Morning. The dealers who supply technical colleges and research labs keep asking for a bare electric chassis: four wheels, drive-by-wire, no seat, pedals or steering wheel, run from a radio handset. Students put their own body and sensors on it. I expect about 100 a year. The dealers will look after them in ordinary car workshops, so wear parts need to be things they can get hold of. We have to build it for about €8,000, or the dealers' margin is gone.

It carries 300 kg at up to 20 km/h and does 50 km on a charge. Fully loaded it must climb a short 15% ramp and park there, and stop from top speed within 6 m on dry tarmac. If the brake at one wheel fails, it must still be able to stop. It should turn inside a 5.5 m radius, measured at the outer tyre. Traction is 60 V and 3 kW, to suit the chargers the dealers already sell. Anyone standing at either side or behind must be able to stop the drive by hand. It will be used in rain.

It has to go on a trailer bed of 3.0 by 1.7 m and weigh no more than 350 kg empty. I want 150 mm of ground clearance, and a flat deck of at least 1.2 by 0.8 m, no higher than 600 mm, that a board can lie on. Two people should be able to lift the battery out without a hoist. Use the small-car wheels every dealer stocks: 14 x 5J, four M12 x 1.5 studs on a 100 mm circle, 60 mm centre bore, ET 40, with 165/65 R14 tyres.

---

**What 607 kg asks for**

I allow 307 kg for the chassis, so the laden vehicle weighs 607 kg, or 6.0 kN. With the load amidships, each wheel carries about 1.5 kN. A 15% ramp takes 880 N and rolling about 90 N. At a tyre radius of 285 mm that is 276 N m at the axle. At 20 km/h the wheels turn at 186 rpm.

A 2,070 mm wheelbase makes the vehicle 2,640 mm long over the tyres. The front track is 1,300 mm, and the wheel faces bring the width to about 1,472 mm. Both fit the trailer.

**One motor and a gear case**

Two hub motors would save the transaxle. But with no reduction each would have to give 138 N m on the ramp, where one geared motor needs 26. They would also need two controllers, which would add to the cost.

One 3 kW motor drives the rear axle through two gear pairs: 52/18 × 67/17 = 11.4:1. It gives 13 N m rated and 38 N m peak, so 141 and 411 N m at the axle with 95% efficiency. The ramp therefore uses the motor's short-term range. At its rated 2,200 rpm the vehicle does 20.8 km/h.

The 40 N m spring-applied brake on the motor shaft holds 40 × 11.4 / 0.285 = 1.6 kN at the tyres, against 880 N on the ramp. The differential is open, so this fails if one rear wheel loses its grip. Before release each rear wheel therefore needs a parking brake of its own, good for 880 × 0.285 = 251 N m. That adds cost and two more outputs to control. Its type, its place beside the caliper and its drive have still to be worked out. With 1.5 kN on it, a single wheel needs a friction of about 880 / 1,500 = 0.6 to hold the vehicle, so this must still be tested on a wet ramp.

The spring-applied brake twists each half shaft more than the motor does: 40 × 11.4 / 2 = 228 N m. At the 20.5 mm relief beside the spline that is 135 MPa, against about 375 MPa at yield in shear for heat-treated 42CrMo4. Fatigue at that notch has still to be worked out.

**A low deck with the battery under it**

A pack on top of the deck would take the space that the customer wants. I hang a bay below instead, with its underside at 302 mm. The deck rails end up at 515 mm.

Cables loop about 55 mm above the rails, so a board laid straight on them would not lie flat. Fourteen risers of 20 mm round bar, welded to the frame clear of the cables, hold it 70 mm up and leave it 15 mm to sag. Each has an M8 thread on top for the board's screws.

Rolling and air drag of about 120 N over 50 km take 1.7 kWh. The 60 V, 72 Ah pack holds 4.3 kWh, which leaves room for losses, ramps and the 12 V supply. It weighs 32 kg and has two carrying straps.

The deck frame is 40 × 40 × 3 mm S235 tube. Laden, a spring pushes up with 1.1 kN, 335 mm from the long crossmember. If one short rail took it all, the stress would be 1,120 × 335 / 4,860 = 77 MPa, or 154 MPa at twice the load. A 2 mm wall would reach 216 MPa in that case, too close to yield beside a weld.

**Rigid axles, and what they cost in clearance**

Independent suspension would clear the ground better, but it needs jointed drive shafts and many more pivots. Rigid axles allow straight half shafts and a plain front beam. Four 225 mm links and a Panhard rod guide each axle, all with the same bought bush.

The springs are 10 mm wire at 115 mm outside diameter, about 15.5 N/mm. The payload presses them by 2,940 / 4 / 15.5 = 47 mm. The bump stops touch at 50 mm, so a full load rides almost on the rubber. A stiffer spring would cure that and make the empty chassis harsh, so the rate stays open.

The front beam is 50 × 50 × 3 mm S355. Between wheel and spring it sees 1,500 × 340 / 7,790 = 65 MPa.

**Steering an axle that moves**

The rack sits on the front axle, so bump does not steer the wheels through the tie rods. Its motor could sit there too, but it would be unsprung and in the spray. I put it on the frame and join the two with a telescopic shaft and two universal joints. The price is that axle roll turns the pinion slightly. I estimate 13° at most, so the rack's stops stand at 62 mm, against 58.6 mm for full lock.

Turning a standing tyre takes about 0.9 × 1,500 × 0.068 = 92 N m. At full lock the steering arms' levers are about 88 and 123 mm, so the rack needs 1.8 kN, or 22 N m at the 12 mm pinion radius. The 18:1 worm drive gives 35 N m rated and 57 peak, which leaves room for friction and for the lift from the leaning kingpins.

**Braking without a foot**

Four electric calipers would need four drives. One ball-screw actuator pushes a tandem master cylinder instead, with one circuit for each axle, so a leak leaves the other axle braked. Its rated thrust is 0.28 × 3 × 1,571 × 0.85 = 1.12 kN, which on the 19.05 mm bore is 3.9 MPa. With 32 mm pistons and a pad radius of about 95 mm, each wheel gets some 240 N m. That slows 607 kg at 5.6 m/s².

**Wires, hoses and stopping by hand**

Power goes from the pack through an isolator, a 125 A fuse and a contactor to the controller. A 12 V battery feeds steering and brakes, so these still work when the contactor drops. Three stop buttons in series, on the tail and on both outer rails, open the contactor and cut the current that holds the spring brake off. Without the left one, anyone on that side would have to reach round to the tail. Both outer rails are the same piece, turned end for end. The isolator also makes the steering and the wheel brakes dead, so it is not for use on the move and needs a label, not yet in the model, that says so.

Looms are clipped along the left rails. Leads and hoses to the axles have slack for suspension travel, and the front hoses hang in loops for full lock.

**Making a hundred a year**

Pressed frame members would need tools that 100 a year cannot repay. Rails are sawn, plates are laser-cut, and the frame is MIG-welded in a jig and powder-coated. The gear case halves and the rack housing are sand-cast in A356 with 2° of draft and 2 mm of machining stock, because their ribs and bosses would waste a lot of solid block. The small worm housing is milled from a block and needs no pattern. The spur gears are hobbed from 16MnCr5 and case-hardened.

Wheels, dampers, calipers, bearings, bushes, motors, ball joints and the telescopic shaft are bought.

**Order of building and service**

The frame is welded first. Each axle is built complete on the bench and comes up from below, followed by its links. The steering drive also comes from below. The brake actuator and the electrics in the bay go in from above, then the battery, and after it the wheels. In the transaxle the differential goes in beside the lay shaft's bearing and then slides into mesh. Fourteen screws close the case, and two jacking threads open it.

For the battery, unplug the controller on the lid, move aside the leads that still cross the lid, undo four M6 screws, lift off the lid, disconnect the pack and pull it up by its straps.

**Check against the brief**

The model does not yet have the rear parking brakes, and it still has our own kingpins, and our own brake discs with the hubs and caliper mounts that suit them.

- **Payload, 300 kg:** met on static stress at twice the load, 154 of 235 MPa in the frame and 131 of 355 in the beam; weld fatigue to be worked out; ride at full load to be tested, with 3 mm left before the bump stops.
- **Speed, 20 km/h:** met, 20.8 km/h at rated motor speed.
- **Range, 50 km:** enough by calculation; to be tested.
- **15% ramp:** enough torque for the climb, 26 of 38 N m, but the maker must say how long the motor can give it. Parking is missed, since it holds only while both rear wheels grip. Continuous torque covers only about 7%.
- **Stopping in 6 m:** about 4.8 m from 20.8 km/h, including 0.31 s of actuator stroke; to be tested. The rear wheels get full pressure while braking unloads them, so whether they lock first must be worked out.
- **Brake failed at one wheel:** the second circuit still brakes the other axle; to be tested, since a leak uses up part of the actuator's 28 mm stroke.
- **Turning radius, 5.5 m:** about 4.9 m from a mean lock of 29°; to be tested.
- **60 V and 3 kW:** met by pack and motor. Whether the dealers' chargers suit is open: their end voltage and plug must be compared with the pack and its socket.
- **Stop by hand:** met, with a button on the tail and one on each side.
- **Radio handset:** in the model, with its receiver. What the vehicle does when the signal drops must be settled before release.
- **Rain:** to be tested. The battery box is drained, not sealed, and the power terminals rely on their boots. The motor controller, converter, servo driver, contactor, radio receiver and motors have no stated protection, so each needs a rating or a cover.
- **Trailer bed:** met with the wheels straight, 2,640 × 1,472 mm.
- **Mass, 350 kg:** 307 kg estimated; to be weighed.
- **Clearance, 150 mm:** met, 170 mm under the gear case, and still about 160 mm if the laden tyres squash by 10 mm.
- **Deck:** met. The risers span 1,380 × 860 mm and put the board's underside at 515 + 70 = 585 mm. A board of just 1,200 × 800 mm rests on the ten inner ones.
- **Battery lift:** met with the deck clear, 32 kg between two people.
- **Wheels:** met; the hubs carry the given studs and pilot.
- **Wear parts:** missed in part. Tyres, bearings, brake pads, dampers and ball joints are bought, and so are the bronze bushes, in the stock sizes 20 × 23 mm for the kingpins and 22 × 26 mm for the rack. But the brake discs and the kingpins are our own pieces, so dealers need those spares from us. Before release the kingpin must be matched to a stocked one, and the disc must become a catalogue part: a stocked one near 220 mm has to be chosen, and the hubs and caliper mounts changed to suit.
- **€8,000:** not costed. The single motor, sawn frame, rigid axles and bought running gear serve it, but the parking brakes, third stop button and risers add to the bill and must be in the costing before release.

design.py (build123d, millimetres) builds the pieces and their assembly, and ends with product, the parts list, where each made piece names the folder of its shop programs. Its other words: bodies: what moves as one, the first standing still; joins: how the copies of a body hold; joints: a tree, each at 0 in the pose drawn; stops: copies that meet at the end of a range; loops: pins that close a linkage; couples: gears, screws, belts and cables; followers: pushed along until they touch; rolls: how it runs on the floor; springs: their two ends; cables: drawn only; order: each copy with the way it comes from, and how far; show: about six seconds of the product at work; along: threaded on before the wire is fixed; slings: cloth or cord fast to two bodies; carries: the load of its use; yearly: how many are made in a year; spec: the ratings, loads, sizes and flows of such a product; drives: what moves each axis; tools: tool points with their payload. Part 1 of 6:

FILE: design.py
"""Drive-by-wire skateboard chassis: welded tube frame, two rigid axles on links and coil springs
rack-and-pinion steering, a two-stage transaxle and an electrically pushed brake cylinder.
x runs from the front axle to the tail; the vehicle's left side is -y."""
import math
from collections import namedtuple
from contextlib import contextmanager

from build123d import *

# A turned piece: from z = start, rows of (diameter, z at which it ends), outside and inside; proud corners are chamfered by edge.
Round = namedtuple("Round", "start outside inside edge", defaults=((), 0.5))
Gear = namedtuple("Gear", "module teeth z0 z1 shift backlash", defaults=(0, 0.15))
Keyseat = namedtuple("Keyseat", "width length z floor")  # floor: from the shaft's axis
Tap = namedtuple("Tap", "d pitch depth")
Spline = namedtuple("Spline", "d z0 z1")  # DIN 5480, module 1: d - 2 teeth

# ---- Standard parts
PITCH = {3: 0.5, 4: 0.7, 5: 0.8, 6: 1, 8: 1.25, 10: 1.5, 12: 1.75}
CLEAR = {3: 3.4, 4: 4.5, 5: 5.5, 6: 6.6, 8: 9, 12: 12.3}
CAP_HEAD = {3: (5.5, 2.5), 4: (7, 3), 5: (8.5, 4), 6: (10, 5), 8: (13, 6)}  # ISO 4762: across, key
BUTTON_HEAD = {3: (5.7, 1.65, 2), 4: (7.6, 2.2, 2.5), 6: (10.5, 3.3, 4)}  # ISO 7380: across, high, key
HEX_HEAD = {8: 5.3, 12: 7.5}  # ISO 4017: high
NUT = {8: (13, 6.8, 9.2), 12: (18, 10.8, 14.4), 16: (24, 14.8, 19.6)}  # ISO 7040: flats, hexagon, overall
# Ball bearings outside the oil bath are of the sealed kind, 2RS; their balls and seals are not drawn
BEARINGS = {"608": (8, 22, 7), "3000": (10, 26, 12), "3001": (12, 28, 12), "6002": (15, 32, 9), "6003": (17, 35, 10),
            "3200": (10, 30, 14), "6204": (20, 47, 14), "6206": (30, 62, 16), "6007": (35, 62, 14)}
ROLLER_BEARING, ROLLER_CONE, ROLLER_CUP = (25, 52, 16.25), 15, 13  # 30205, and the widths of its rings
SEAT_GRIP = 0.01  # the seats of outer rings are bored to M7
LEAD_IN = 0.5  # chamfer at the mouth of a seat
SPIGOT_RELIEF = 0.3  # a spigot stops short of its pilot's floor, so that the flange alone bears
DOWEL_SLOT, DOWEL_PLAY = 1, 0.02  # a cover's second dowel lies in a slot, so much longer and wider than itself
SPLINE_FLANK, SPLINE_SHIFT, SPLINE_PLAY = 30, 0.45, 0.05
SPLINE_SHAFT, SPLINE_HUB = (0.1, 1.65), (0, 1)  # outer and inner circle, under the nominal radius; the shaft's gaps are 0.5 deeper than the standard's
SHEET_SCREW, SHEET_SCREW_LENGTH, SHEET_PILOT = 4.2, 9.5, 3.3
RIVET_HOLE, RIVET_LENGTH, RIVET_SHANK = 6, 11, 4  # M4 blind rivet nuts in the frame's tubes

# ---- Layout
WHEELBASE, FRONT_TRACK, REAR_TRACK, TYRE_R = 2070, 1300, 1220, 285
AXLE_Z = TYRE_R

# ---- Frame
TUBE, TUBE_CORNER = 40, 4
TUBE_WALL = 3  # for twice the laden weight
DECK_TOP = 515
DECK_Z, DECK_UNDER = DECK_TOP - TUBE / 2, DECK_TOP - TUBE
INNER_Y, MAIN_Y, OUTER_Y = 170, 310, 420  # middles of the rails
ARCH_LENGTH, ARCH_TOP = 220, 580
ARCH_X, ARCH_Z = (ARCH_LENGTH - TUBE) / 2, ARCH_TOP - TUBE / 2
BAY_X = 355  # from an axle to the middle of the long crossmember
NOSE_TIE_X, BOX_X = 15, 800
STUB_LENGTH, STUB_XS, STUB_CAP_INSET = 78, (530, 1590), 1.5
RISER_TOP, RISER_TAP = 585, Tap(8, 1.25, 16)  # the customer's board lies on the risers, clear of the cables
RISER = Round(0, [(20, RISER_TOP - DECK_TOP)])
RISER_XS, RISER_Y = (455, WHEELBASE / 2, WHEELBASE - 455), 140  # along the main rails, and out along the crossmembers
LOW_TUBE, BAY_UNDER = 25, 302
BAY_FLOOR = BAY_UNDER + LOW_TUBE
LONG_RAIL = WHEELBASE - 2 * BAY_X - TUBE
SHORT_RAIL = BAY_X - TUBE / 2 - ARCH_LENGTH / 2
INNER_RAIL = BAY_X + ARCH_X - TUBE
CROSSMEMBER, LONG_CROSSMEMBER, NOSE_TIE = 2 * MAIN_Y - TUBE, 2 * OUTER_Y + TUBE, 2 * INNER_Y - TUBE
ARCH_POST, BAY_POST = ARCH_Z - DECK_UNDER, DECK_UNDER - BAY_UNDER
MAIN_CLIPS, SHORT_CLIPS, ARCH_CLIPS = (150, LONG_RAIL - 150), (48, SHORT_RAIL - 48), (30, 2 * ARCH_X - 30)  # loom clips along the tubes
LOOM_D, CLIP_EYE = 12, (-12, 7.3)  # the loom, from a clip's screw

# ---- Battery box and front tray
SHEET, SHEET_BEND = 2, 2
BOX_LENGTH, BOX_WIDTH, BOX_HEIGHT = WHEELBASE - 2 * BOX_X, 2 * MAIN_Y, DECK_UNDER - BAY_FLOOR
BOX_RELIEF = 5  # corner gap for the bends
BOX_CORNER, BOX_CORNER_WALL = 40, 3  # angles that close the gaps
FLOOR_Z = BAY_FLOOR + SHEET
PACK, PACK_PAD = (350, 490, 82), 3
PACK_STRAP, PACK_STRAP_Y = (200, 25, 5), 170  # two carrying straps lie flat on the pack
PACK_STOP, PACK_PLAY = (10, 20, 160), 1.5  # flat bars round the pack
LID_BUFFER, LID_BUFFERS_AT, LID_GAP = (20, 10), [(162, 232), (60, 90)], 8.5  # rubber feet under the lid's corners and middle, squeezed onto the pack
PILLAR_AT, PILLAR_TAP = (165, 268), Tap(6, 1, 14)
PILLAR_HEIGHT, PILLAR_SPIGOT = PACK_PAD + PACK[2] + LID_GAP, 10
PILLAR = Round(-SHEET, [(PILLAR_SPIGOT - 0.2, 0), (16, PILLAR_HEIGHT)])
LID, LID_Z = (384, 572), FLOOR_Z + PILLAR_HEIGHT
LID_TOP = LID_Z + SHEET
GROMMET_HOLE, GROMMET_BORE = 34, 26
FRONT_GROMMETS, SIDE_GROMMET = [(150, 365), (215, 365)], (1075, 446)  # y, z and x, z
PANEL_Z, PANEL_HOLE, PANEL_SCREWS = 375, 36, 26  # switch and socket in the box's right wall
PANEL_XS = {"Isolator": 1035, "Charge socket": 1135}
TRAY_X0, TRAY_X1 = BAY_X, BOX_X - 2

# ---- Boxed electrics: size, and the screws through their feet
Boxed = namedtuple("Boxed", "at size feet")
AUX_BATTERY = Boxed((520, -235), (240, 100, 108), [(-129, 0), (129, 0)])
CONVERTER = Boxed((420, -108), (80, 110, 50), [(0, -63), (0, 63)])
SERVO_DRIVER = Boxed((432, 90), (90, 140, 36), [(0, -78), (0, 78)])
SERVO_RELAY = Boxed((432, -16), (46, 30, 40), [(-31, 0), (31, 0)])
CONTACTOR = Boxed((700, -40), (54, 54, 52), [(0, -35), (0, 35)])
FUSE = Boxed((735, 90), (36, 90, 30), [(0, -53), (0, 53)])
EARTH_POST = Boxed((688, -268), (28, 28, 26), [(-21, 0), (21, 0)])
BOND_AT = (760, -250)  # the frame's earth screw, on a spot left bare of powder
CONTROLLER = Boxed((122, 458), (210, 104, 54), [(x, z) for x in (-113, 113) for z in (-40, 4)])  # on the box's front wall: y, z
TERMINALS = Boxed((-76, 428), (100, 34, 24), [(-57, 0), (57, 0)])
MOTOR_TERMINALS = TERMINALS._replace(at=(WHEELBASE - BAY_X, -90))  # on the rear lower crossmember
JUNCTION = Boxed((235, DECK_Z), (50, 30, 22), [(-32, 0), (32, 0)])  # on the nose: y, z
STOP_BUTTON = Boxed((0, DECK_Z), (60, 36, 28), [(-37, 0), (37, 0)])  # on the tail: y, z
SIDE_STOP_X = 660  # another on the outside of the right rail; the left rail is the same piece turned end for end, with a third
RECEIVER = Boxed((-45, 256), (56, 30, 22), [(-35, 0), (35, 0)])  # from the middle of the lid; its screws end beside the pack
VCU = Boxed((40, -35), (124, 92, 28), [(x, y) for x in (-57, 57) for y in (-20, 20)])  # screwed on from under the lid
HANDSET_AT, HANDSET_TURN, HANDSET = (85, 150), -12, (146, 150, 44)
HANDSET_HUMP = 28
HORN_Y, HORN_DROP, HORN_D = -168, 47, 80

# ---- Vehicle controller, inside
VCU_FLOOR, VCU_CORNER, VCU_LEDGE_Z, VCU_LID = 3, 8, 9, 3
BOARD, BOARD_THICK, BOARD_HOLES = (100, 80), 1.6, (45, 25)
VCU_POCKET, VCU_POCKET_CORNER = (104, 82), 5.5
VCU_WELL = (80, 77)
VCU_LID_HOLES = (57, 34)
VCU_GASKET, GASKET_SQUEEZE, SEALANT = 1.5, 0.3, 0.1
# Two sealed headers of different sizes fill a notch in each long wall: the side that each faces, and its ways.
VCU_HEADERS = {1: 12, -1: 8}
HEADER_X, HEADER_PITCH, HEADER_ROWS, HEADER_RIM = -8, 4.5, (-11, -15.5), 7  # rows of pins: from the wall's outside
HEADER_BACK, HEADER_SHROUD, HARNESS_PLUG = 18, 16, 28
HEADER_Z = VCU_LEDGE_Z + BOARD_THICK
HEADER_HEIGHT = VCU.size[2] - HEADER_Z
VCU_TAP, VCU_LID_TAP, VCU_FOOT_TAP = Tap(3, 0.5, 5.5), Tap(3, 0.5, 7), Tap(4, 0.7, 9.5)

# ---- Suspension
BUMP, DROOP = 75, 15  # from the empty ride height; a full load takes up 47 of the bump
SPRING_D, SPRING_WIRE, SPRING_COILS, SPRING_FREE = 115, 10, 5.5, 233  # still pressed with one wheel hanging and the other on its bump stop
SEAT_FLANGE, SPRING_PAD = 4, 5
SPRING_SEAT = Round(0, [(122, SEAT_FLANGE), (92, 25)], edge=1)  # its spigot reaches 16 past the pad
SEAT_WELL = (80, 13)  # diameter, z of the floor that the bump stop stands on
PAD = Round(0, [(SPRING_SEAT.outside[0][0], SPRING_PAD)], [(SPRING_SEAT.outside[1][0] + 1, SPRING_PAD)], 0)
BUFFER_TAP = Tap(10, 1.5, SEAT_WELL[1])
SEAT_Z = AXLE_Z + 34
SPRING_Z0, SPRING_Z1 = SEAT_Z + SEAT_FLANGE, ARCH_TOP - TUBE - SEAT_FLANGE - SPRING_PAD
BUFFER_Z = ARCH_TOP - TUBE - SEAT_WELL[1]
BUFFER_LENGTH = 145  # clear of the lower seat's floor under a full load, and stops the axle before the damper closes
BUFFER_D, BUFFER_TIP, BUFFER_STUD = 75, 50, 10  # diameters of foot and tip, length of the stud
BUSH_W, BUSH_BALL, BUSH_SLEEVE, BUSH_D, BUSH_RING = 32, 26, 16, 32, 14
EYE_D, EYE_W = 40, 22
EYE = Round(-EYE_W / 2, [(EYE_D, EYE_W / 2)], [(BUSH_D - 3, -BUSH_RING / 2), (BUSH_D, EYE_W / 2)])  # the bush is pressed in up to the shoulder
LINK, LINK_SLOPE, LINK_D, LINK_WALL = 225, 13, 20, 3
LINK_X, LINK_ZS = 88, (80, -40)  # pins on the axle, from its middle
LINK_RUN, LINK_RISE = LINK * math.cos(math.radians(LINK_SLOPE)), LINK * math.sin(math.radians(LINK_SLOPE))
LINK_PLATE, LINK_EAR, PLATE_PLAY = 4, 21, 0.6
FORK_PLAY = 0.4  # beside a bush, before the powder goes on and the bolt is drawn up
FORK = BUSH_W + FORK_PLAY + 2 * LINK_PLATE
POST_D, POST_LENGTH, LOWER_POST_LENGTH, POST_TAP = 24, 29, 39, Tap(12, 1.75, 21)
POST = Round(0, [(POST_D, POST_LENGTH)])
DAMPER_X, DAMPER_Y, DAMPER_Z0, DAMPER_Z1 = 56, 235, 240, 490  # clear of the spring and its seat in full roll
LOWER_POST = Round(FORK_PLAY / 2 - FORK, [(18, FORK_PLAY / 2), (POST_D, LOWER_POST_LENGTH)])  # its spigot goes through both link plates
DAMPER_D, DAMPER_ROD, DAMPER_TUBE = 38, 12, 152
PANHARD, PANHARD_RISE, PANHARD_XS = 350, 50, (70, 136)  # behind the front and the rear axle
PANHARD_RUN = math.sqrt(PANHARD**2 - PANHARD_RISE**2)
HANGER, HANGER_LAP = 10, 34
REAR_POST = Round(20, [(POST_D, PANHARD_XS[1] - BUSH_W / 2)])

# ---- Wheel, from its middle plane outward. The face mates with a 14 x 5J wheel, 4 x M12 x 1.5 on PCD 100, centre bore 60.1, ET 40.
WHEEL_OFFSET, STUD_R, WHEEL_PILOT = 40, 50, 60
TYRE_W, BEAD_R, RIM_R, RIM_HALF = 165, 177.8, 198, 63.5
SPOKES, SPOKE_PHASE, SPOKE_SWEEP = 10, 33, 12
SPOKE_ROWS = [(44, 7), (110, 13), (189, 22)]  # radius, width
TREAD_GROOVES, TREAD_BLOCKS = (-27, 0, 27), 64
SHOULDER_GROOVE, RIB_SIPE_SLANT = 38, 25
WALL_RINGS = [(208, 77.5), (260, 79)]  # r, z of the beads round each sidewall
NUT_SEAT, CAP_BEAD = 53, (54, 57)
HUB_Z0, DISC_THICK, DISC_D, DISC_SPIGOT, DISC_SCREW_R = -28, 5, 220, 58, 41
DISC_FACE, DISC_FLANGE, REAR_NUT_Z, HUB_FLANGE, HUB_NOSE = -24, 11, 12, 30, 52
HUB_OUTSIDE = [(DISC_SPIGOT, DISC_FACE), (100, DISC_FACE + DISC_FLANGE), (70, HUB_FLANGE), (124, WHEEL_OFFSET), (WHEEL_PILOT, HUB_NOSE)]  # the studs go in from the waist
HUB_SEAT, HUB_SEAL, GREASE_CAP_DEPTH = ROLLER_BEARING[1] - 3 * SEAT_GRIP, (40, 52, 7), 8  # cups that turn sit tighter, P7
FRONT_HUB = Round(HUB_Z0 - 1 - HUB_SEAL[2], HUB_OUTSIDE, [(HUB_SEAT, HUB_Z0 + ROLLER_BEARING[2]), (46, WHEEL_OFFSET - ROLLER_BEARING[2]), (HUB_SEAT, HUB_NOSE)])
HUB_CONE_D, HUB_TAPER = BEARINGS["6206"][0], 1 / 10  # the nut draws a rear hub onto this taper, whose grip carries the torque
HUB_CONE = [((HUB_CONE_D - HUB_TAPER * (z - HUB_Z0)) / 2, z) for z in (HUB_Z0, REAR_NUT_Z)]  # r, z
REAR_HUB = Round(HUB_Z0, HUB_OUTSIDE, [(2 * HUB_CONE[1][0], REAR_NUT_Z), (44, HUB_NOSE)])
DISC_BOLT, DISC_BOLT_COUNT, DISC_WINDOWS = 8, 6, (6, 66, 24)  # windows: count, radius, diameter
STUD_SEAT, STUD_HEAD, STUD_END = 12.5, 20, NUT_SEAT + 13
DISC_VENTS, DISC_VENT_D = ((18, 99), (18, 89)), 6  # count, radius
HUB_SPACER_LENGTH = WHEEL_OFFSET - HUB_Z0 - 2 * ROLLER_CONE  # matched to its hub, for 0.05 of end float with the nut tight
HUB_SPACER = Round(0, [(32, HUB_SPACER_LENGTH)], [(25.2, HUB_SPACER_LENGTH)])
UPRIGHT_Z, UPRIGHT = -50, 12
UPRIGHT_HALF, UPRIGHT_REAR, CALIPER_AT = 64, 76, (62, 42)
HUB_WASHER = 6
NUT_WASHER = Round(0, [(32, HUB_WASHER)], [(17, HUB_WASHER)])


def nut_end(d, seat, short=0.5):
    """Rows of a shaft that stops short of its nut's seat and ends in M16 x 1.5, with a relief."""
    return [(d, seat - short), (13.6, seat + 2.5), (16, seat + HUB_WASHER + 22)]


def spline_rows(spline):
    """Rows of a shaft: the relief that the hob runs out in, and the spline's blank."""
    return [(spline.d - 2 * SPLINE_SHAFT[1] - 0.2, spline.z0), (spline.d - 2 * SPLINE_SHAFT[0], spline.z1)]


SPINDLE = Round(UPRIGHT_Z, [(30, UPRIGHT_Z + UPRIGHT), (HUB_SEAL[0], HUB_Z0 - 1), (33, HUB_Z0), *nut_end(24.99, WHEEL_OFFSET)])

# ---- Front axle
BEAM, BEAM_WALL, BEAM_CORNER = 50, 3, 6
KINGPIN_Y, BEAM_END_LENGTH, BEAM_END_HALF, BEAM_END_D = 565, 30, 32.5, 54
CASTER, INCLINATION = 4, 10  # the kingpins lean back and inward: 20 of trail, 35 of scrub radius
KINGPINS = {s: Pos(0, s * KINGPIN_Y, AXLE_Z) * Rot(0, CASTER, 0) * Rot(s * INCLINATION, 0, 0) for s in (-1, 1)}
LOCK_LIFT = (3.9, 1.4)  # of the axle at full lock, at the inner and the outer damper
KINGPIN_Z = KINGPIN_Y - FRONT_TRACK / 2  # from the wheel's middle plane
BEAM_LENGTH = 2 * (KINGPIN_Y - BEAM_END_LENGTH / math.cos(math.radians(INCLINATION)))
BEAM_MITRE = [math.tan(math.radians(INCLINATION)) * part(math.radians(CASTER)) for part in (math.sin, math.cos)]  # how its ends recede toward the rear and the top
KINGPIN_BUSH_D, KINGPIN_D = 23, 20
KINGPIN_BUSH = Round(-1.5, [(30, 0), (KINGPIN_BUSH_D + 0.07, 20)], [(KINGPIN_D + 0.1, 20)], 0.3)  # its bore closes to a running fit as it is pressed in
NIPPLE_X, NIPPLE_D = -5, 6  # grease goes in between the two bushes
LUG, LUG_R, LUG_GAP = 15, 22, BEAM_END_HALF + 1.75
LUG_OUT = LUG_GAP + LUG
KINGPIN_SHOULDER = LUG_OUT + 0.3  # the lock nut is run snug onto it, and does not draw the fork shut
KINGPIN = Round(-LUG_OUT - 6, [(30, -LUG_OUT), (KINGPIN_D + 0.05, -LUG_GAP), *nut_end(KINGPIN_D - 0.03, KINGPIN_SHOULDER + 0.5)])
STEER_ARM, STEER_SPLAY, STEER_BALL, ROD_END_TOP = 122, 32, 14, 11  # Ackermann arm
ROD_ENDS = {s: kingpin * Pos(-STEER_ARM, s * STEER_SPLAY, STEER_BALL - LUG_GAP) for s, kingpin in KINGPINS.items()}
SHELF, SHELF_BEND, SHELF_TOP, SHELF_HALF, SHELF_LIP_HALF, SHELF_LIP_END = 5, 6, 296, 200, 88, -42

# ---- Steering rack. The housing lies along its x, with the pinion along its y at height MESH.
RACK_X, RACK_Z, RACK_TRAVEL, PINION_LEAN = -100, 270, 62, 40  # the stops lie beyond full lock, also when the axle rolls
RACK_D, RACK_HALF, RACK_GAPS, RACK_PITCH_LINE = 21.9, 167, 23, 9
STEER_PINION = Gear(2, 12, -14, 14, 0.3)
MESH = RACK_PITCH_LINE + STEER_PINION.module * (STEER_PINION.teeth / 2 + STEER_PINION.shift)
RACK_BAR, RACK_TAP = Round(-RACK_HALF, [(RACK_D, RACK_HALF)]), Tap(12, 1.75, 20)
HOUSING_HALF, HOUSING_R, HOUSING_BORE, HOUSING_STOCK, CAST_DRAFT = RACK_HALF - RACK_TRAVEL, 19, 23, 2, 2
RACK_BUSH_D, RACK_BUSH_LENGTH = 26, 20
RACK_BUSH = Round(0, [(RACK_BUSH_D + 0.07, RACK_BUSH_LENGTH)], [(RACK_D + 0.1, RACK_BUSH_LENGTH)], 0.3)
BOSS_R, BOSS_Y0, BOSS_Y1, NOSE_R, NOSE_Y, BOSS_UNDER = 24, -22, 46, 18, -44, 8
NOSE_CAP, NOSE_CAP_SUNK = (20, 6), 1.2  # diameter, height; it shuts the hole through which an anvil backs the nose bearing while the pinion is pressed in
PINION_BORES = [(35 - SEAT_GRIP, 36), (31, -17), (26 - SEAT_GRIP, -34), (NOSE_CAP[0], NOSE_Y - 1)]  # diameter, y of the floor
PINION_MOUTHS = [(PINION_BORES[0][0], BOSS_Y1), (PINION_BORES[2][0], PINION_BORES[1][1])]  # of the two bearings' seats
FOOT_AT, FOOT_R, FOOT_UNDER, FOOT_TOP, FOOT_SPOT = (70, 28), 11, 20, 4, 16
YOKE_R, YOKE_END, YOKE_BORE, YOKE_TAP = 17, 46, 17, Tap(20, 1.5, 16.5)
YOKE_PLUG, YOKE_PLAY = 14, 0.3  # under load the plug backs the yoke, so that the teeth stay in mesh
YOKE, YOKE_POCKET = Round(0, [(YOKE_BORE - 0.1, YOKE_END - YOKE_PLUG - RACK_D / 2 - YOKE_PLAY)]), (11, 4)  # diameter, z of the floor
YOKE_SPRING = (10.5, 2, 3, 19)  # outside, wire, coils, free length
YOKE_SPRING_LENGTH = YOKE_END - YOKE_PLUG - RACK_D / 2 - YOKE_POCKET[1]
COVER_SCREWS, COVER_TAP, PINION_COVER = (18, 2), Tap(4, 0.7, 10), 3
JOINT_END_D, JOINT_FLATS, JOINT_PLAY, JOINT_HUB = 17, 14.5, 0.04, (22, 46)  # shaft ends mate with a steering joint's 17 mm double-D
JOINT_NOTCH, PINCH_BOLT, PINCH_EAR = (6.5, 7), 8, 10  # notch: its floor from the axis, and its width; the pinch bolt lies in it, so that a slack hub cannot come off
PINCH_AT = (JOINT_NOTCH[0] + PINCH_BOLT / 2 + 0.1, 36)  # from the axis and from the joint's cross
FLAT_RUN_OUT = 8  # diameter of the arc in which a flat ends
FLAT_PLAY = 0.15  # across the flats, until the pinch bolt draws the hub shut
LOWER_JOINT, UPPER_JOINT = 100, 93
PINION_END, EPS_END = ((JOINT_END_D - JOINT_PLAY, cross - JOINT_HUB[0] - 1) for cross in (LOWER_JOINT, UPPER_JOINT))
PINION = Round(-34, [(10.01, -22), (14, STEER_PINION.z0), (29.2, STEER_PINION.z1), (20, 36), (17.01, BOSS_Y1 + 0.5), PINION_END])
INNER_BALL, TIE_ROD_AF, TIE_ROD_ENDS, TIE_ROD_TAP = 16, 19, (98, 50), Tap(12, 1.75, 30)
TIE_SPAN = math.dist((RACK_X, RACK_HALF + INNER_BALL, RACK_Z), tuple(ROD_ENDS[1].position))
TIE_ROD = TIE_SPAN - sum(TIE_ROD_ENDS)
BOOT_Y, BOOT_LENGTH, BOOT_R, BOOT_FOLDS = 92, 171, 33, 9

# ---- Steering drive. Its z points forward along the output shaft, its x to the motor, its y down.
EPS_AT = (235, 0, 455)
WORM_DROP, WORM_RATIO, WORM_D, WORM_WHEEL_D, WORM_WHEEL_W = 45, 18, 17.6, 71.6, 18
EPS_R, EPS_UNDER, EPS_Z0, EPS_Z1, EPS_CORNER = 54, 82, -28, 18, 8
EPS_BORES = [(80, -13), (32 - SEAT_GRIP, -22), (26, -24)]  # diameter, z of the floor
WORM_BORES = [(28, EPS_R - 4), (24, -29)]  # diameter, x of the floor, from the motor's side
WORM_SEAT, WORM_HALF = BEARINGS["3200"][1] - SEAT_GRIP, 22
WORM_NUT_X = WORM_BORES[-1][1] - BEARINGS["3200"][2]  # a nut clamps bearing, spacer and worm on the motor's shaft: this bearing takes the thrust both ways
WORM_SPACER = Round(WORM_BORES[-1][1], [(15, -WORM_HALF)], [(10.1, -WORM_HALF)], 0.3)
WORM_SLEEVE = Round(-EPS_R, [(BEARINGS["3200"][1] - 0.1, WORM_NUT_X)], [(WORM_BORES[-1][0], WORM_NUT_X)], 0.3)  # between the outer ring and the bracket
EPS_COVER_R, EPS_COVER_TAP, EPS_COVER_ANGLES = 47, Tap(5, 0.8, 12), (35, 160, 225, 315)
EPS_COVER = Round(13, [(79.95, EPS_Z1), (106, 28)], [(35 - SEAT_GRIP, 24), (29, 28)])
SENSOR_R, SENSOR_TAP = 30, Tap(4, 0.7, 8)
EPS_COLLAR = Round(-13, [(20, -12), (26, -WORM_WHEEL_W / 2)], [(15.1, -WORM_WHEEL_W / 2)], 0.3)  # between the bearing and the wheel's hub
EPS_SHAFT = Round(-22, [(15.01, -WORM_WHEEL_W / 2), (19.98, WORM_WHEEL_W / 2), (26, 12), (22, 14), (17.01, 39.5), EPS_END])
EPS_KEY = Keyseat(6, 16, 0, 6.5)
EPS_MOTOR_D, EPS_MOTOR_LENGTH, EPS_MOTOR_SCREWS, EPS_MOTOR_TAP = 70, 90, 28, Tap(5, 0.8, 12)
EPS_MOUNTS, EPS_MOUNT_TAP = [(10, -20), (70, -18), (70, 8)], Tap(8, 1.25, 14)
EPS_PLATE = 8

# ---- Transaxle, inside. Its z lies along the axle, its x points forward to the motor.
FINAL_GEAR, LAY_PINION = Gear(2.5, 67, -16, 6), Gear(2.5, 17, -18, 8)
LAY_GEAR, MOTOR_PINION = Gear(2, 52, 17, 37), Gear(2, 18, 16, 38)
LAY_X = FINAL_GEAR.module * (FINAL_GEAR.teeth + LAY_PINION.teeth) / 2
MOTOR_X = LAY_X + LAY_GEAR.module * (LAY_GEAR.teeth + MOTOR_PINION.teeth) / 2
CASE_RS, CASE_WALL, CASE_INSIDE, CASE_FLANGE, CASE_RIM, CASE_STOCK = (93, 61), 6, 43, 10, 15, 2
CASE_FACE, MOTOR_FACE, AXLE_BOSS_R, LAY_BOSS_R, MOTOR_BOSS_R = 72, 64, 51, 32, 58
CASE_BOLTS = [(0, a) for a in (85, 123, 161, 199, 237, 275)] + [(1, a) for a in (-80, -27, 27, 80)]  # round the axle (0) or the motor (1)
CASE_DOWELS, CASE_JACKS = [(0, 142), (1, -53)], [(0, 180), (1, 0)]  # jacks: threads in the plain half, to push the halves apart
CASE_SIDE_BOLTS = 2  # more along each straight side, so that none is over 70 from the next
CASE_FLOAT = 0.3  # the plain half's seats are so much deeper: the shafts' end float
AXLE_SEAL = (25, 40, 7)
AXLE_BORES = [(62 - SEAT_GRIP, 57), (55, 58.5), (AXLE_SEAL[1], 68)]  # diameter, z of the floor: bearing, relief for its inner ring, seal
LAY_BORES = [(47 - SEAT_GRIP, 57), (38, 59)]
TUBE_PILOT, TUBE_BOLT_R, TUBE_TAP = 60, 41, Tap(8, 1.25, 16)
MOTOR_SPIGOT, MOTOR_BOLT_R, MOTOR_BOLT_ANGLES = 60, 84, (0, 135, 225)  # the motor is screwed on from outside, by three ears
MOTOR_EAR, MOTOR_EAR_R, MOTOR_PAD_R, MOTOR_TAP = 12, 10, 12, Tap(8, 1.25, 15)
CASE_RIBS, RIB_THICK, RIB_TOP, RIB_REACH = (55, 90, 126), 10, 68, 92  # above and below the axle; they take the tubes' bending into the rim
OIL_PLUGS = [(-24, 74), (150, -30)]  # drain, filler
PLUG_FACE, PLUG_BOSS_R, PLUG_TAP, PLUG_LENGTH = 58, 15, Tap(16, 1.5, 15), 12
DIFF_BOLT_R, DIFF_PIN_D, DIFF_BORE, DIFF_D = 55, 14, 76, 92
THRUST_WASHER, SIDE_WASHER, SPIDER_WASHER = 1.5, (34.2, 50), (DIFF_PIN_D + 0.2, 24)  # bronze, behind each bevel gear
SIDE_SEAT, SPIDER_FLAT = 24 + THRUST_WASHER, DIFF_BORE / 2 + 0.2
SPIDER_SEAT, SPIDER_SEAT_CORNER = SPIDER_WASHER[1] + 1, 6.5  # two flats in the cup's bore
DIFF_FLANGE = (-34, -24)  # of the cover
DIFF_CUP = Round(DIFF_FLANGE[1], [(128, FINAL_GEAR.z0), (DIFF_D, 34), (42, CASE_INSIDE), (35.01, 57)], [(DIFF_BORE, SIDE_SEAT), (34.1, 32), (25.2, 57)])
DIFF_COVER = Round(-57, [(35.01, -CASE_INSIDE), (42, DIFF_FLANGE[0]), (128, DIFF_FLANGE[1]), (DIFF_BORE - 0.1, -21)], [(25.2, -32), (34.1, -SIDE_SEAT), (62, -21)])
DIFF_DOWELS, DIFF_WINDOW_D, DIFF_WINDOW_Z = (0,), 16, 15  # the windows let oil in to the bevel gears
DIFF_PIN = Round(-45, [(DIFF_PIN_D - 0.05, 45)])
SIDE_TEETH, SPIDER_TEETH, BEVEL_MODULE = 16, 10, 3.5
RING_BLANK = Round(FINAL_GEAR.z0, [(172.5, FINAL_GEAR.z1)], [(DIFF_D + 0.03, FINAL_GEAR.z1)])
LAY_SHAFT = Round(-57, [(20.01, -CASE_INSIDE), (28, LAY_PINION.z0), (47.5, LAY_PINION.z1), (34, LAY_GEAR.z0), (25.04, LAY_GEAR.z1), (20.01, 57)])
LAY_BLANK = Round(LAY_GEAR.z0, [(108, LAY_GEAR.z1)], [(25, LAY_GEAR.z1)])
LAY_SPACER = Round(LAY_GEAR.z1, [(28, CASE_INSIDE)], [(20.1, CASE_INSIDE)], 0.3)
LAY_KEY, MOTOR_KEY = Keyseat(8, 18, 27, 8.5), Keyseat(5, 18, 27, 5)
MOTOR_PINION_BLANK = Round(MOTOR_PINION.z0, [(40, MOTOR_PINION.z1)], [(16, MOTOR_PINION.z1)])
MOTOR_D, MOTOR_LENGTH, MOTOR_FINS, PARK_BRAKE = 150, 165, 28, (132, 55)

# ---- Rear axle, from the middle of the vehicle outward
AXLE_TUBE_D, AXLE_TUBE_WALL = 50, 4
AXLE_END = REAR_TRACK / 2 + UPRIGHT_Z
TUBE_FLANGE = Round(AXLE_BORES[-1][1] + SPIGOT_RELIEF, [(TUBE_PILOT - 0.04, CASE_FACE), (100, CASE_FACE + 14)], [(42, CASE_FACE + 6), (AXLE_TUBE_D + 0.2, CASE_FACE + 14)])
AXLE_BEARING_Z, AXLE_SHOULDER = AXLE_END - BEARINGS["6206"][2], 55
TUBE_END = Round(AXLE_END - 42, [(62, AXLE_END - 24), (102, AXLE_END)],
                 [(AXLE_TUBE_D + 0.2, AXLE_END - 30), (46, AXLE_BEARING_Z - 1), (AXLE_SHOULDER, AXLE_BEARING_Z), (BEARINGS["6206"][1] - SEAT_GRIP, AXLE_END)])
AXLE_TUBE = (CASE_FACE + 6, AXLE_END - 30)
RETAINER_BOLT_R = 41
SPLINE = Spline(24, 12, 33)  # mates with the side gear's DIN 5480 N 24 x 1 x 22
HALF_SHAFT = Round(SPLINE.z0, [spline_rows(SPLINE)[1], (spline_rows(SPLINE)[0][0], 45), (AXLE_SEAL[0], 85), (35, AXLE_BEARING_Z),
                               *nut_end(HUB_CONE_D + 0.01, REAR_TRACK / 2 + REAR_NUT_Z, short=2)], edge=0.6)
SHAFT_CONE = [(r, z + REAR_TRACK / 2) for r, z in HUB_CONE]
HUB_KEY = Keyseat(8, 25, REAR_TRACK / 2 - 4, 9.5)
AXLE_SPACER_LENGTH = HUB_Z0 - UPRIGHT_Z - 1  # pressed on against the bearing; the hub stays clear of it
AXLE_SPACER = Round(0, [(40, AXLE_SPACER_LENGTH)], [(HUB_CONE_D - 0.04, AXLE_SPACER_LENGTH)])

# ---- Brake actuator, inside. Its z points to the master cylinder, its x up to the motor.
BRAKE_AT, BRAKE_STROKE, SCREW_LEAD = (555, -15, 418), 28, 4
BRAKE_GEAR, BRAKE_PINION = Gear(1, 78, -28, -18, 0, 0.1), Gear(1, 26, -28, -18, 0, 0.1)
BRAKE_MOTOR_X = (BRAKE_GEAR.teeth + BRAKE_PINION.teeth) / 2
BRAKE_RS, BRAKE_WALL, BRAKE_FLOOR, BRAKE_DEPTH, BRAKE_COVER = (51, 34), 9, -12, -31, 11
BRAKE_SCREWS, BRAKE_TAP = [(0, 100), (0, 180), (0, 260), (1, -45), (1, 45)], Tap(4, 0.7, 9)
BRAKE_DOWELS = [(0, 140), (1, 0)]
BRAKE_GEAR_BLANK = Round(BRAKE_GEAR.z0, [(80, BRAKE_GEAR.z1)], [(12, BRAKE_GEAR.z1)], 0.3)
BRAKE_PINION_BLANK = Round(BRAKE_PINION.z0, [(28, BRAKE_PINION.z1)], [(8, BRAKE_PINION.z1)], 0.3)
BRAKE_KEYS = Keyseat(4, 8, -23, 3.5), Keyseat(2, 8, -23, 2.8)
SCREW_TUBE_END, SCREW_TUBE_R, SCREW_TUBE_PILOT, BALL_NUT_D = 120, 19.5, 33, 30
PILOT_FLOOR, THRUST_SEAT = -2, -10  # the floors of the tube's pilot and of the thrust bearing's seat
THRUST_Z = THRUST_SEAT + BEARINGS["3001"][2]  # the bearing's face; it holds the screw both ways, by a circlip and by the tube's lip
CIRCLIP, CIRCLIP_GROOVE = (1, 1.8, 3.3, 1.7), (11.5, 1.1)  # DIN 471 12 x 1: thickness, back, lugs, their holes; diameter, width
SCREW_TUBE = Round(PILOT_FLOOR + SPIGOT_RELIEF, [(SCREW_TUBE_PILOT - 0.04, 0), (48, SCREW_TUBE_END - 12), (76, SCREW_TUBE_END)],
                   [(BEARINGS["3001"][1] + 0.4, THRUST_Z + SPIGOT_RELIEF), (24, 5), (BALL_NUT_D + 0.1, SCREW_TUBE_END)])
NUT_Z, GUIDE_Z = (6, 40), 24
PUSH_ROD_D, PUSH_ROD_TIP, PUSH_ROD_PLAY = 12, 136, 1  # its ball end lies loose in the piston, and stands clear of it at rest
PUSH_ROD = Round(NUT_Z[1], [(29, 86), (PUSH_ROD_D, PUSH_ROD_TIP)])
PUSH_ROD_TAP, PUSH_ROD_HOLLOW = Tap(24, 1.5, 12), 35
CYLINDER_BOLTS, CYLINDER_TAP = 29, Tap(8, 1.25, 12)
BRAKE_MOTOR, BRAKE_MOTOR_SCREWS = (52, 72), 16
BRAKE_BRACKET, BRACKET_BEND, BRACKET_HALF, BRACKET_FOOT = 4, 4, 42, 55
CYLINDER_SPIGOT = BRAKE_BRACKET + 5  # reaches through the bracket into the screw tube's bore
PISTON_LENGTH, CYLINDER_FLOOR = 80, 140
GUSSET, GUSSET_SNIPE = (48, 56), 7  # inside the bracket's angle


# ======================================================================== Sketches and features that many pieces share
UP, DOWN = (Align.CENTER, Align.CENTER, Align.MIN), (Align.CENTER, Align.CENTER, Align.MAX)
CUT = Mode.SUBTRACT


def polar(radius, angle, centre=(0, 0)):
    return centre[0] + radius * math.cos(math.radians(angle)), centre[1] + radius * math.sin(math.radians(angle))


def circle_of(count, radius, first=0):
    return [polar(radius, first + k * 360 / count) for k in range(count)]


def corners(x, y):
    return [(x, y), (-x, y), (-x, -y), (x, -y)]


def is_groove(rows, k):
    return 0 < k < len(rows) - 1 and rows[k][0] < min(rows[k - 1][0], rows[k + 1][0])


def contour(start, rows, edge, side=1):
    """Points (r, z) along the outside (side 1) or the inside (-1) of a turned piece. Grooves keep square edges."""
    points, z = [], start
    for k, (d, end) in enumerate(rows):
        for other, level, way in ((k - 1, z, 1), (k + 1, end, -1)):
            step = side * (d - rows[other][0]) / 2 if 0 <= other < len(rows) else edge
            size = min(edge, step) if d and step > 0.2 and not (side > 0 and is_groove(rows, other)) else 0
            points += [(d / 2 - side * size, level), (d / 2, level + way * size)][::way]
        z = end
    return [p for k, p in enumerate(points) if k == 0 or math.dist(p, points[k - 1]) > 1e-6]


def section(points):
    """A half section (r, z), to be revolved about z."""
    with BuildSketch(Plane.XZ) as sketch:
        Polygon(*points, align=None)
    return sketch.sketch


def half_section(piece):
    inside = contour(piece.start, piece.inside or [(0, piece.outside[-1][1])], piece.edge, -1)
    return section(contour(piece.start, piece.outside, piece.edge) + inside[::-1])


def belt(*circles):
    """The outline that a belt takes round circles (x, y, r), listed counter-clockwise."""
    ways = [math.degrees(math.atan2(b[1] - a[1], b[0] - a[0]) - math.acos((a[2] - b[2]) / math.dist(a[:2], b[:2])))
            for a, b in zip(circles, circles[1:] + circles[:1])]
    with BuildSketch() as sketch:
        with BuildLine():
            for k, (x, y, r) in enumerate(circles):
                ahead, arc = circles[(k + 1) % len(circles)], (ways[k] - ways[k - 1]) % 360
                ThreePointArc(*[polar(r, ways[k] - arc * part, (x, y)) for part in (1, 0.5, 0)])
                Line(polar(r, ways[k], (x, y)), polar(ahead[2], ways[k], ahead))
        make_face()
    return sketch.sketch


def half_tooth(gear, r, pressure=20):
    """Half the angle, in degrees, that an involute tooth takes at radius r."""
    pitch_r, angle = gear.module * gear.teeth / 2, math.radians(pressure)
    roll = math.acos(min(1, pitch_r * math.cos(angle) / r))
    thick = gear.module * (math.pi / 2 + 2 * gear.shift * math.tan(angle)) - gear.backlash
    return math.degrees(thick / (2 * pitch_r) + math.tan(angle) - angle - math.tan(roll) + roll)


def teeth(gear, pressure=20, radii=None):
    """A spur gear's outline at its lower face, with a tooth on +x. radii: tip and root, if the teeth are not of full depth."""
    pitch_r, pitch = gear.module * gear.teeth / 2, 360 / gear.teeth
    tip, root = radii or (pitch_r + gear.module * (1 + gear.shift), pitch_r - gear.module * (1.25 - gear.shift))
    low = max(pitch_r * math.cos(math.radians(pressure)), root)
    flank = [(r, half_tooth(gear, r, pressure)) for r in (low, low + 0.4 * (tip - low), tip)]
    foot, crest = flank[0][1], flank[2][1]
    with BuildLine() as tooth:
        for way in (-1, 1):
            ThreePointArc(*[polar(r, way * half) for r, half in flank])
            if low > root:
                Line(polar(root, way * foot), polar(low, way * foot))
        Line(polar(tip, -crest), polar(tip, crest))
        Line(polar(root, foot), polar(root, pitch - foot))
    edges = [edge.rotate(Axis.Z, k * pitch) for k in range(gear.teeth) for edge in tooth.edges()]
    return Face(Wire(edges)).moved(Pos(0, 0, gear.z0))


def spline_gear(spline, play=SPLINE_PLAY):
    return Gear(1, spline.d - 2, spline.z0, spline.z1, SPLINE_SHIFT, play)


def spline_outline(spline, hub=False):
    return teeth(spline_gear(spline, 0 if hub else SPLINE_PLAY), SPLINE_FLANK, [spline.d / 2 - under for under in (SPLINE_HUB if hub else SPLINE_SHAFT)])


def toothed(piece, gear=None, spline=None):
    """A turned shaft, of whose steps one is a gear, or the first a spline."""
    roots = {gear.z1: gear.module * (gear.teeth - 2.5 + 2 * gear.shift) - 0.15} if gear else {}
    roots |= {spline.z1: spline_rows(spline)[0][0]} if spline else {}
    revolve(half_section(piece._replace(outside=[(roots.get(z, d), z) for d, z in piece.outside])), Axis.Z)
    if gear:
        extrude(teeth(gear), gear.z1 - gear.z0, dir=(0, 0, 1))
    if spline:
        extrude(spline_outline(spline), spline.z1 - spline.z0, dir=(0, 0, 1))
        r, end = spline.d / 2 - SPLINE_SHAFT[0], piece.start
        revolve(section([(r - piece.edge - 1, end - 1), (r + 1, end - 1), (r + 1, end + piece.edge + 1)]), Axis.Z, mode=CUT)


def rod(d, z0, z1, places=((0, 0),), plane=Plane.XY, mode=Mode.ADD):
    """Cylinders from z0 to z1 on a plane."""
    with Locations(*[plane.location * Pos(x, y, min(z0, z1)) for x, y in places]):
        Cylinder(d / 2, abs(z1 - z0), align=UP, mode=mode)


def bore(d, z0, z1, places=((0, 0),), plane=Plane.XY):
    rod(d, z0, z1, places, plane, CUT)


def lead_in(d, z, way, places=((0, 0),), plane=Plane.XY):
    """The chamfer at the mouth z of a bore that runs along (1) or against (-1) the plane's normal."""
    with Locations(*[plane.location * Pos(x, y, z) * Rot(90 - 90 * way, 0, 0) for x, y in places]):
        Cone(d / 2 + LEAD_IN, d / 2 - LEAD_IN, 2 * LEAD_IN, align=UP, mode=CUT)


def block(x0, x1, y0, y1, z0, z1, mode=Mode.ADD):
    with Locations(((x0 + x1) / 2, (y0 + y1) / 2, (z0 + z1) / 2)):
        Box(abs(x1 - x0), abs(y1 - y0), abs(z1 - z0), mode=mode)


def tap_drill(tap):
    """Diameter and full depth of a blind tapped hole's drill."""
    return round(round((tap.d - tap.pitch) / 0.05) * 0.05, 2), tap.depth + 2 * tap.pitch


def tapped(tap, z, way, places=((0, 0),), plane=Plane.XY):
    """Blind tapped holes from z, along (1) or against (-1) the plane's normal."""
    core, deep = tap_drill(tap)
    bore(tap.d, z, z + way * tap.depth, places, plane)
    bore(core, z, z + way * deep, places, plane)


def slot_ends(first, second, z=0):
    """The two centres of the second dowel's slot, which points at the first dowel."""
    along = (Vector(second) - Vector(first)).normalized()
    return [Vector(*second, z) + along * (way * DOWEL_SLOT / 2) for way in (-1, 1)]


def dowel_seats(d, z0, z1, first, second):
    """A reamed hole locates on the first dowel; a slot on the second only keeps the piece from turning."""
    bore(d, z0, z1, [first])
    start, end = slot_ends(first, second, z0)
    with BuildSketch(Plane((start + end) / 2, x_dir=end - start, z_dir=(0, 0, 1))) as sketch:
        SlotCenterToCenter(DOWEL_SLOT, d + DOWEL_PLAY)
    extrude(sketch.sketch, z1 - z0, mode=CUT)


def hexagon(flats, z0, z1, mode=Mode.ADD):
    with BuildSketch(Plane.XY.offset(z0)) as sketch:
        RegularPolygon(flats / 2, 6, major_radius=False)
    extrude(sketch.sketch, z1 - z0, mode=mode)


def keyseat(key):
    """A DIN 6885 pocket on +x of a shaft."""
    with BuildSketch(Plane((key.floor, 0, key.z), x_dir=(0, 0, 1), z_dir=(1, 0, 0))) as sketch:
        SlotOverall(key.length, key.width)
    extrude(sketch.sketch, 2 * key.width, mode=CUT)


def key_height(key):
    return min(key.width, 7)


def keyway_top(key):
    return key.floor + key_height(key) + 0.3


def keyway(key, z0, z1):
    block(0, keyway_top(key), -key.width / 2 - 0.02, key.width / 2 + 0.02, z0, z1, CUT)


def square_tube(w, h, wall, corner, length, start=0):
    with BuildSketch(Plane.XY.offset(start)) as sketch:
        RectangleRounded(w, h, corner)
        RectangleRounded(w - 2 * wall, h - 2 * wall, corner - wall, mode=CUT)
    extrude(sketch.sketch, length)


def turned(piece):
    """A piece that is nothing but its turned profile."""
    with BuildPart() as part:
        revolve(half_section(piece), Axis.Z)
    return part.part


SIDE = Plane((0, 0, 0), x_dir=(1, 0, 0), z_dir=(0, 1, 0))  # x, -z; its normal is +y
END = Plane.YZ  # y, z; its normal is +x


# ======================================================================== Frame
def frame_tube(length, height=TUBE, pilots=(), mitres=(0, 0)):
    """Square tube along z from 0. Holes for rivet nuts go through its +y wall; a mitred end is longer on +x."""
    with BuildPart() as part:
        square_tube(TUBE, height, TUBE_WALL, TUBE_CORNER, length + 2 * TUBE)
        for z, way, mitre in ((0, 1, mitres[0]), (length, -1, mitres[1])):
            split(bisect_by=Plane((0, 0, z + TUBE), z_dir=(mitre, 0, way)), keep=Keep.TOP)
        if pilots:
            bore(RIVET_HOLE, 0, TUBE, [(0, -z - TUBE) for z in pilots], SIDE)
    with BuildPart() as placed:
        with Locations((0, 0, -TUBE)):
            add(part.part)
    return placed.part


def make_main_rail():
    return frame_tube(LONG_RAIL, pilots=MAIN_CLIPS)


def make_outer_rail():
    return frame_tube(LONG_RAIL, pilots=SIDE_PILOTS)


def make_short_rail():
    return frame_tube(SHORT_RAIL, pilots=SHORT_CLIPS)


def make_inner_rail():
    return frame_tube(INNER_RAIL)


def make_long_crossmember():
    return frame_tube(LONG_CROSSMEMBER)


def make_crossmember():
    return frame_tube(CROSSMEMBER)


NOSE_PILOTS = [CROSSMEMBER / 2 + y for y in (HORN_Y, *(JUNCTION.at[0] + y for y, _ in JUNCTION.feet))]
LOW_PILOTS = [CROSSMEMBER / 2 + MOTOR_TERMINALS.at[1] + y for y, _ in MOTOR_TERMINALS.feet]
TAIL_PILOTS = [CROSSMEMBER / 2 + STOP_BUTTON.at[0] + y for y, _ in STOP_BUTTON.feet]
SIDE_PILOTS = [(WHEELBASE + LONG_RAIL) / 2 - SIDE_STOP_X + x for x, _ in STOP_BUTTON.feet]


def make_nose_crossmember():
    return frame_tube(CROSSMEMBER, pilots=NOSE_PILOTS)


def make_tail_crossmember():
    return frame_tube(CROSSMEMBER, pilots=TAIL_PILOTS)


def make_riser():
    """Stands on the deck frame; the customer's board is screwed on top."""
    with BuildPart() as part:
        revolve(half_section(RISER), Axis.Z)
        tapped(RISER_TAP, RISER.outside[-1][1], -1)
    return part.part


def make_nose_tie():
    return frame_tube(NOSE_TIE)


def make_stub():
    return frame_tube(STUB_LENGTH)


def make_stub_cap():
    with BuildPart() as part:
        with BuildSketch():
            RectangleRounded(TUBE - 2 * STUB_CAP_INSET, TUBE - 2 * STUB_CAP_INSET, TUBE_CORNER - STUB_CAP_INSET)
        extrude(amount=SHEET)
    return part.part


def make_arch_post():
    return frame_tube(ARCH_POST, mitres=(0, 1))


def make_arch_top():
    return frame_tube(2 * ARCH_X, pilots=ARCH_CLIPS, mitres=(1, 1))


def make_bay_post():
    return frame_tube(BAY_POST)


def make_lower_rail():
    return frame_tube(LONG_RAIL, LOW_TUBE)


def make_lower_crossmember():
    return frame_tube(CROSSMEMBER, LOW_TUBE, LOW_PILOTS)


def make_tray_bearer():
    """Under the brake bracket, and under the seam between tray and box"""
    return frame_tube(CROSSMEMBER, LOW_TUBE)


def feet(unit):
    return [(unit.at[0] + x, unit.at[1] + y) for x, y in unit.feet]


BOX_FRONT_HOLES = [(SHEET_PILOT, y, z) for unit in (CONTROLLER, TERMINALS) for y, z in feet(unit)] + [(GROMMET_HOLE, y, z) for y, z in FRONT_GROMMETS]
BOX_SIDE_HOLES = [(PANEL_HOLE if way == 0 else SHEET_PILOT, x + way * PANEL_SCREWS, PANEL_Z) for x in PANEL_XS.values() for way in (-1, 0, 1)]
BOX_FLOOR_HOLES = [(8, *drain) for drain in corners(205, 280)] + [(PILLAR_SPIGOT, *pillar) for pillar in corners(*PILLAR_AT)]


def make_battery_box():
    """A pan with four walls folded up, about the middle of its underside."""
    with BuildPart() as part:
        for plane, span, width in ((Plane.XZ, BOX_LENGTH, BOX_WIDTH), (Plane.YZ, BOX_WIDTH, BOX_LENGTH)):
            with BuildSketch(plane):
                with Locations((0, BOX_HEIGHT)):
                    RectangleRounded(span, 2 * BOX_HEIGHT, SHEET_BEND + SHEET)
                    RectangleRounded(span - 2 * SHEET, 2 * (BOX_HEIGHT - SHEET), SHEET_BEND, mode=CUT)
                    Rectangle(2 * span, 2 * BOX_HEIGHT, align=(Align.CENTER, Align.MIN), mode=CUT)
            extrude(amount=width / 2 - BOX_RELIEF, both=True)
        for d, y, z in BOX_FRONT_HOLES:
            bore(d, -BOX_LENGTH, 0, [(y, z - BAY_FLOOR)], END)
        for d, x, z in BOX_SIDE_HOLES:
            bore(d, 0, BOX_WIDTH, [(x - WHEELBASE / 2, BAY_FLOOR - z)], SIDE)
        bore(GROMMET_HOLE, -BOX_WIDTH, 0, [(SIDE_GROMMET[0] - WHEELBASE / 2, BAY_FLOOR - SIDE_GROMMET[1])], SIDE)
        for d, x, y in BOX_FLOOR_HOLES:
            bore(d, 0, SHEET, [(x, y)])
    return part.part

def make_box_corner():
    with BuildPart() as part:
        with BuildSketch():
            Rectangle(BOX_CORNER, BOX_CORNER_WALL, align=Align.MIN)
            Rectangle(BOX_CORNER_WALL, BOX_CORNER, align=Align.MIN)
        extrude(amount=BOX_HEIGHT - SHEET)
    return part.part


TRAY_UNITS = (AUX_BATTERY, CONVERTER, SERVO_DRIVER, SERVO_RELAY, CONTACTOR, FUSE, EARTH_POST)


def make_front_tray():
    with BuildPart() as part:
        with BuildSketch():
            with Locations((TRAY_X0, 0)):
                Rectangle(TRAY_X1 - TRAY_X0, BOX_WIDTH, align=(Align.MIN, Align.CENTER))
            with Locations((BAY_X, MAIN_Y), (BAY_X, -MAIN_Y)):
                RectangleRounded(TUBE + 12, TUBE + 12, 4, mode=CUT)  # clears the posts and their welds
            with Locations(BOND_AT, *[foot for unit in TRAY_UNITS for foot in feet(unit)]):
                Circle(SHEET_PILOT / 2, mode=CUT)
        extrude(amount=SHEET)
    return part.part


def make_lid_pillar():
    with BuildPart() as part:
        revolve(half_section(PILLAR), Axis.Z)
        tapped(PILLAR_TAP, PILLAR_HEIGHT, -1)
    return part.part


def make_battery_lid():
    with BuildPart() as part:
        with BuildSketch():
            RectangleRounded(*LID, 10)
            with Locations(*corners(*PILLAR_AT)):
                Circle(CLEAR[6] / 2, mode=CUT)
            with Locations(*feet(RECEIVER)):
                Circle(SHEET_PILOT / 2, mode=CUT)
            with Locations(*feet(VCU)):
                Circle(CLEAR[4] / 2, mode=CUT)
        extrude(amount=SHEET)
    return part.part


def make_battery_pad():
    """Rubber mat under the pack"""
    with BuildPart() as part:
        with BuildSketch():
            RectangleRounded(*PACK[:2], 10)
        extrude(amount=PACK_PAD)
    return part.part


def make_battery_stop():
    with BuildPart() as part:
        Box(*PACK_STOP, align=UP)
    return part.part


# ======================================================================== Suspension
def make_spring_seat():
    with BuildPart() as part:
        revolve(half_section(SPRING_SEAT), Axis.Z)
        bore(*SEAT_WELL, SPRING_SEAT.outside[-1][1])
        bore(BUFFER_TAP.d, 0, BUFFER_TAP.depth)
    return part.part


def make_coil_spring():
    return turned(Round(0, [(SPRING_D, SPRING_Z1 - SPRING_Z0)], [(SPRING_D - 2 * SPRING_WIRE, SPRING_Z1 - SPRING_Z0)], 0))


def make_spring_pad():
    return turned(PAD)


def make_frame_link_plate():
    """Carries both link pins ahead of a bay post; x from the axle, y up from it."""
    pins = [(LINK_X + LINK_RUN, z + LINK_RISE) for z in LINK_ZS]
    left, right, low, high = pins[0][0] - LINK_EAR, BAY_X - TUBE / 2, pins[1][1] - LINK_EAR, pins[0][1] + LINK_EAR
    with BuildPart() as part:
        with BuildSketch() as sketch:
            Polygon((left, low), (right, low), (right, high), (left, high), align=None)
            fillet(sketch.vertices().group_by(Axis.X)[0], LINK_EAR)
            with Locations(*pins):
                Circle(CLEAR[12] / 2, mode=CUT)
        extrude(amount=LINK_PLATE)
    return part.part


def axle_link_plate(square):
    """Slides onto the axle, carries the spring seat on top, and both link pins beside it."""
    top, back, inner, outer = SEAT_Z - AXLE_Z, -40, LINK_X - LINK_EAR, LINK_X + LINK_EAR
    high, low = LINK_ZS[0] + LINK_EAR, LINK_ZS[1] - LINK_EAR
    rounds = {(back, top): 6, (back, -36): 12, (30, low): 20, (outer, low): LINK_EAR, (outer, high): 20, (inner, high): 20, (inner, top): 4}
    with BuildPart() as part:
        with BuildSketch() as sketch:
            Polygon(*rounds, align=None)
            for (x, y), radius in rounds.items():
                fillet(sketch.vertices().sort_by_distance((x, y, 0))[0], radius)
            with Locations((0, -PLATE_PLAY / 2)):  # it rests on top of the axle
                if square:
                    RectangleRounded(BEAM + PLATE_PLAY, BEAM + PLATE_PLAY, BEAM_CORNER, mode=CUT)
                else:
                    Circle((AXLE_TUBE_D + PLATE_PLAY) / 2, mode=CUT)
            with Locations(*[(LINK_X, z) for z in LINK_ZS]):
                Circle(CLEAR[12] / 2, mode=CUT)
            with Locations((DAMPER_X, DAMPER_Z0 - AXLE_Z - PLATE_PLAY / 2)):
                Circle((LOWER_POST.outside[0][0] + PLATE_PLAY) / 2, mode=CUT)
        extrude(amount=LINK_PLATE)
    return part.part


def make_beam_link_plate():
    return axle_link_plate(square=True)


def make_tube_link_plate():
    return axle_link_plate(square=False)


COPE = math.sqrt(EYE_D**2 - LINK_D**2) / 2  # from an eye's middle to the tip of its tube


def coped_tube(length):
    """Tube along x between two eyes whose axes lie along z."""
    with BuildPart() as part:
        rod(LINK_D, COPE, length - COPE, plane=END)
        bore(LINK_D - 2 * LINK_WALL, 0, length, plane=END)
        bore(EYE_D, -LINK_D, LINK_D, [(0, 0), (length, 0)])
    return part.part


def make_link_tube():
    return coped_tube(LINK)


def make_panhard_tube():
    return coped_tube(PANHARD)


def make_link_eye():
    return turned(EYE)


def tapped_post(piece):
    with BuildPart() as part:
        revolve(half_section(piece), Axis.Z)
        tapped(POST_TAP, piece.outside[-1][1], -1)
    return part.part


def make_pivot_post():
    return tapped_post(POST)


def make_lower_damper_post():
    return tapped_post(LOWER_POST)


def make_rear_panhard_post():
    with BuildPart() as part:
        revolve(half_section(REAR_POST), Axis.Z)
        tapped(POST_TAP, REAR_POST.outside[0][1], -1)
        bore(AXLE_TUBE_D, -POST_D, POST_D, plane=SIDE)
    return part.part


def panhard_hanger(lap):
    """Hangs from the deck."""
    with BuildPart() as part:
        with BuildSketch():
            Circle(TUBE / 2)
            Rectangle(TUBE, DECK_UNDER + lap - AXLE_Z - PANHARD_RISE, align=(Align.CENTER, Align.MIN))
            Circle(CLEAR[12] / 2, mode=CUT)
        extrude(amount=HANGER)
    return part.part


def make_front_hanger():
    return panhard_hanger(0)


def make_rear_hanger():
    return panhard_hanger(HANGER_LAP)


# ======================================================================== Front axle and hubs
def make_front_beam():
    """Along z, with x to the rear and y down; its ends are sawn parallel to the kingpins."""
    with BuildPart() as part:
        square_tube(BEAM, BEAM, BEAM_WALL, BEAM_CORNER, BEAM_LENGTH + 2 * BEAM, -BEAM)
        for z, way in ((0, 1), (BEAM_LENGTH, -1)):
            split(bisect_by=Plane((0, 0, z), z_dir=(-BEAM_MITRE[0], BEAM_MITRE[1], way)), keep=Keep.TOP)
    return part.part


def make_beam_end():
    """Kingpin boss; the beam meets its -x face."""
    with BuildPart() as part:
        rod(BEAM_END_D, -BEAM_END_HALF, BEAM_END_HALF)
        block(-BEAM_END_LENGTH, 0, -BEAM_END_D / 2, BEAM_END_D / 2, -BEAM_END_HALF, BEAM_END_HALF)
        bore(KINGPIN_BUSH_D, -BEAM_END_HALF, BEAM_END_HALF)
        chamfer(part.edges().filter_by(GeomType.CIRCLE).filter_by(lambda e: e.radius < BEAM / 3), 0.5)
        bore(NIPPLE_D, -BEAM_END_D / 2, 0, [(NIPPLE_X, 0)], SIDE)
    return part.part


def make_kingpin():
    with BuildPart() as part:
        revolve(half_section(KINGPIN), Axis.Z)
    return part.part


def caliper_holes():
    return [(CALIPER_AT[0], CALIPER_AT[1]), (CALIPER_AT[0], -CALIPER_AT[1])]
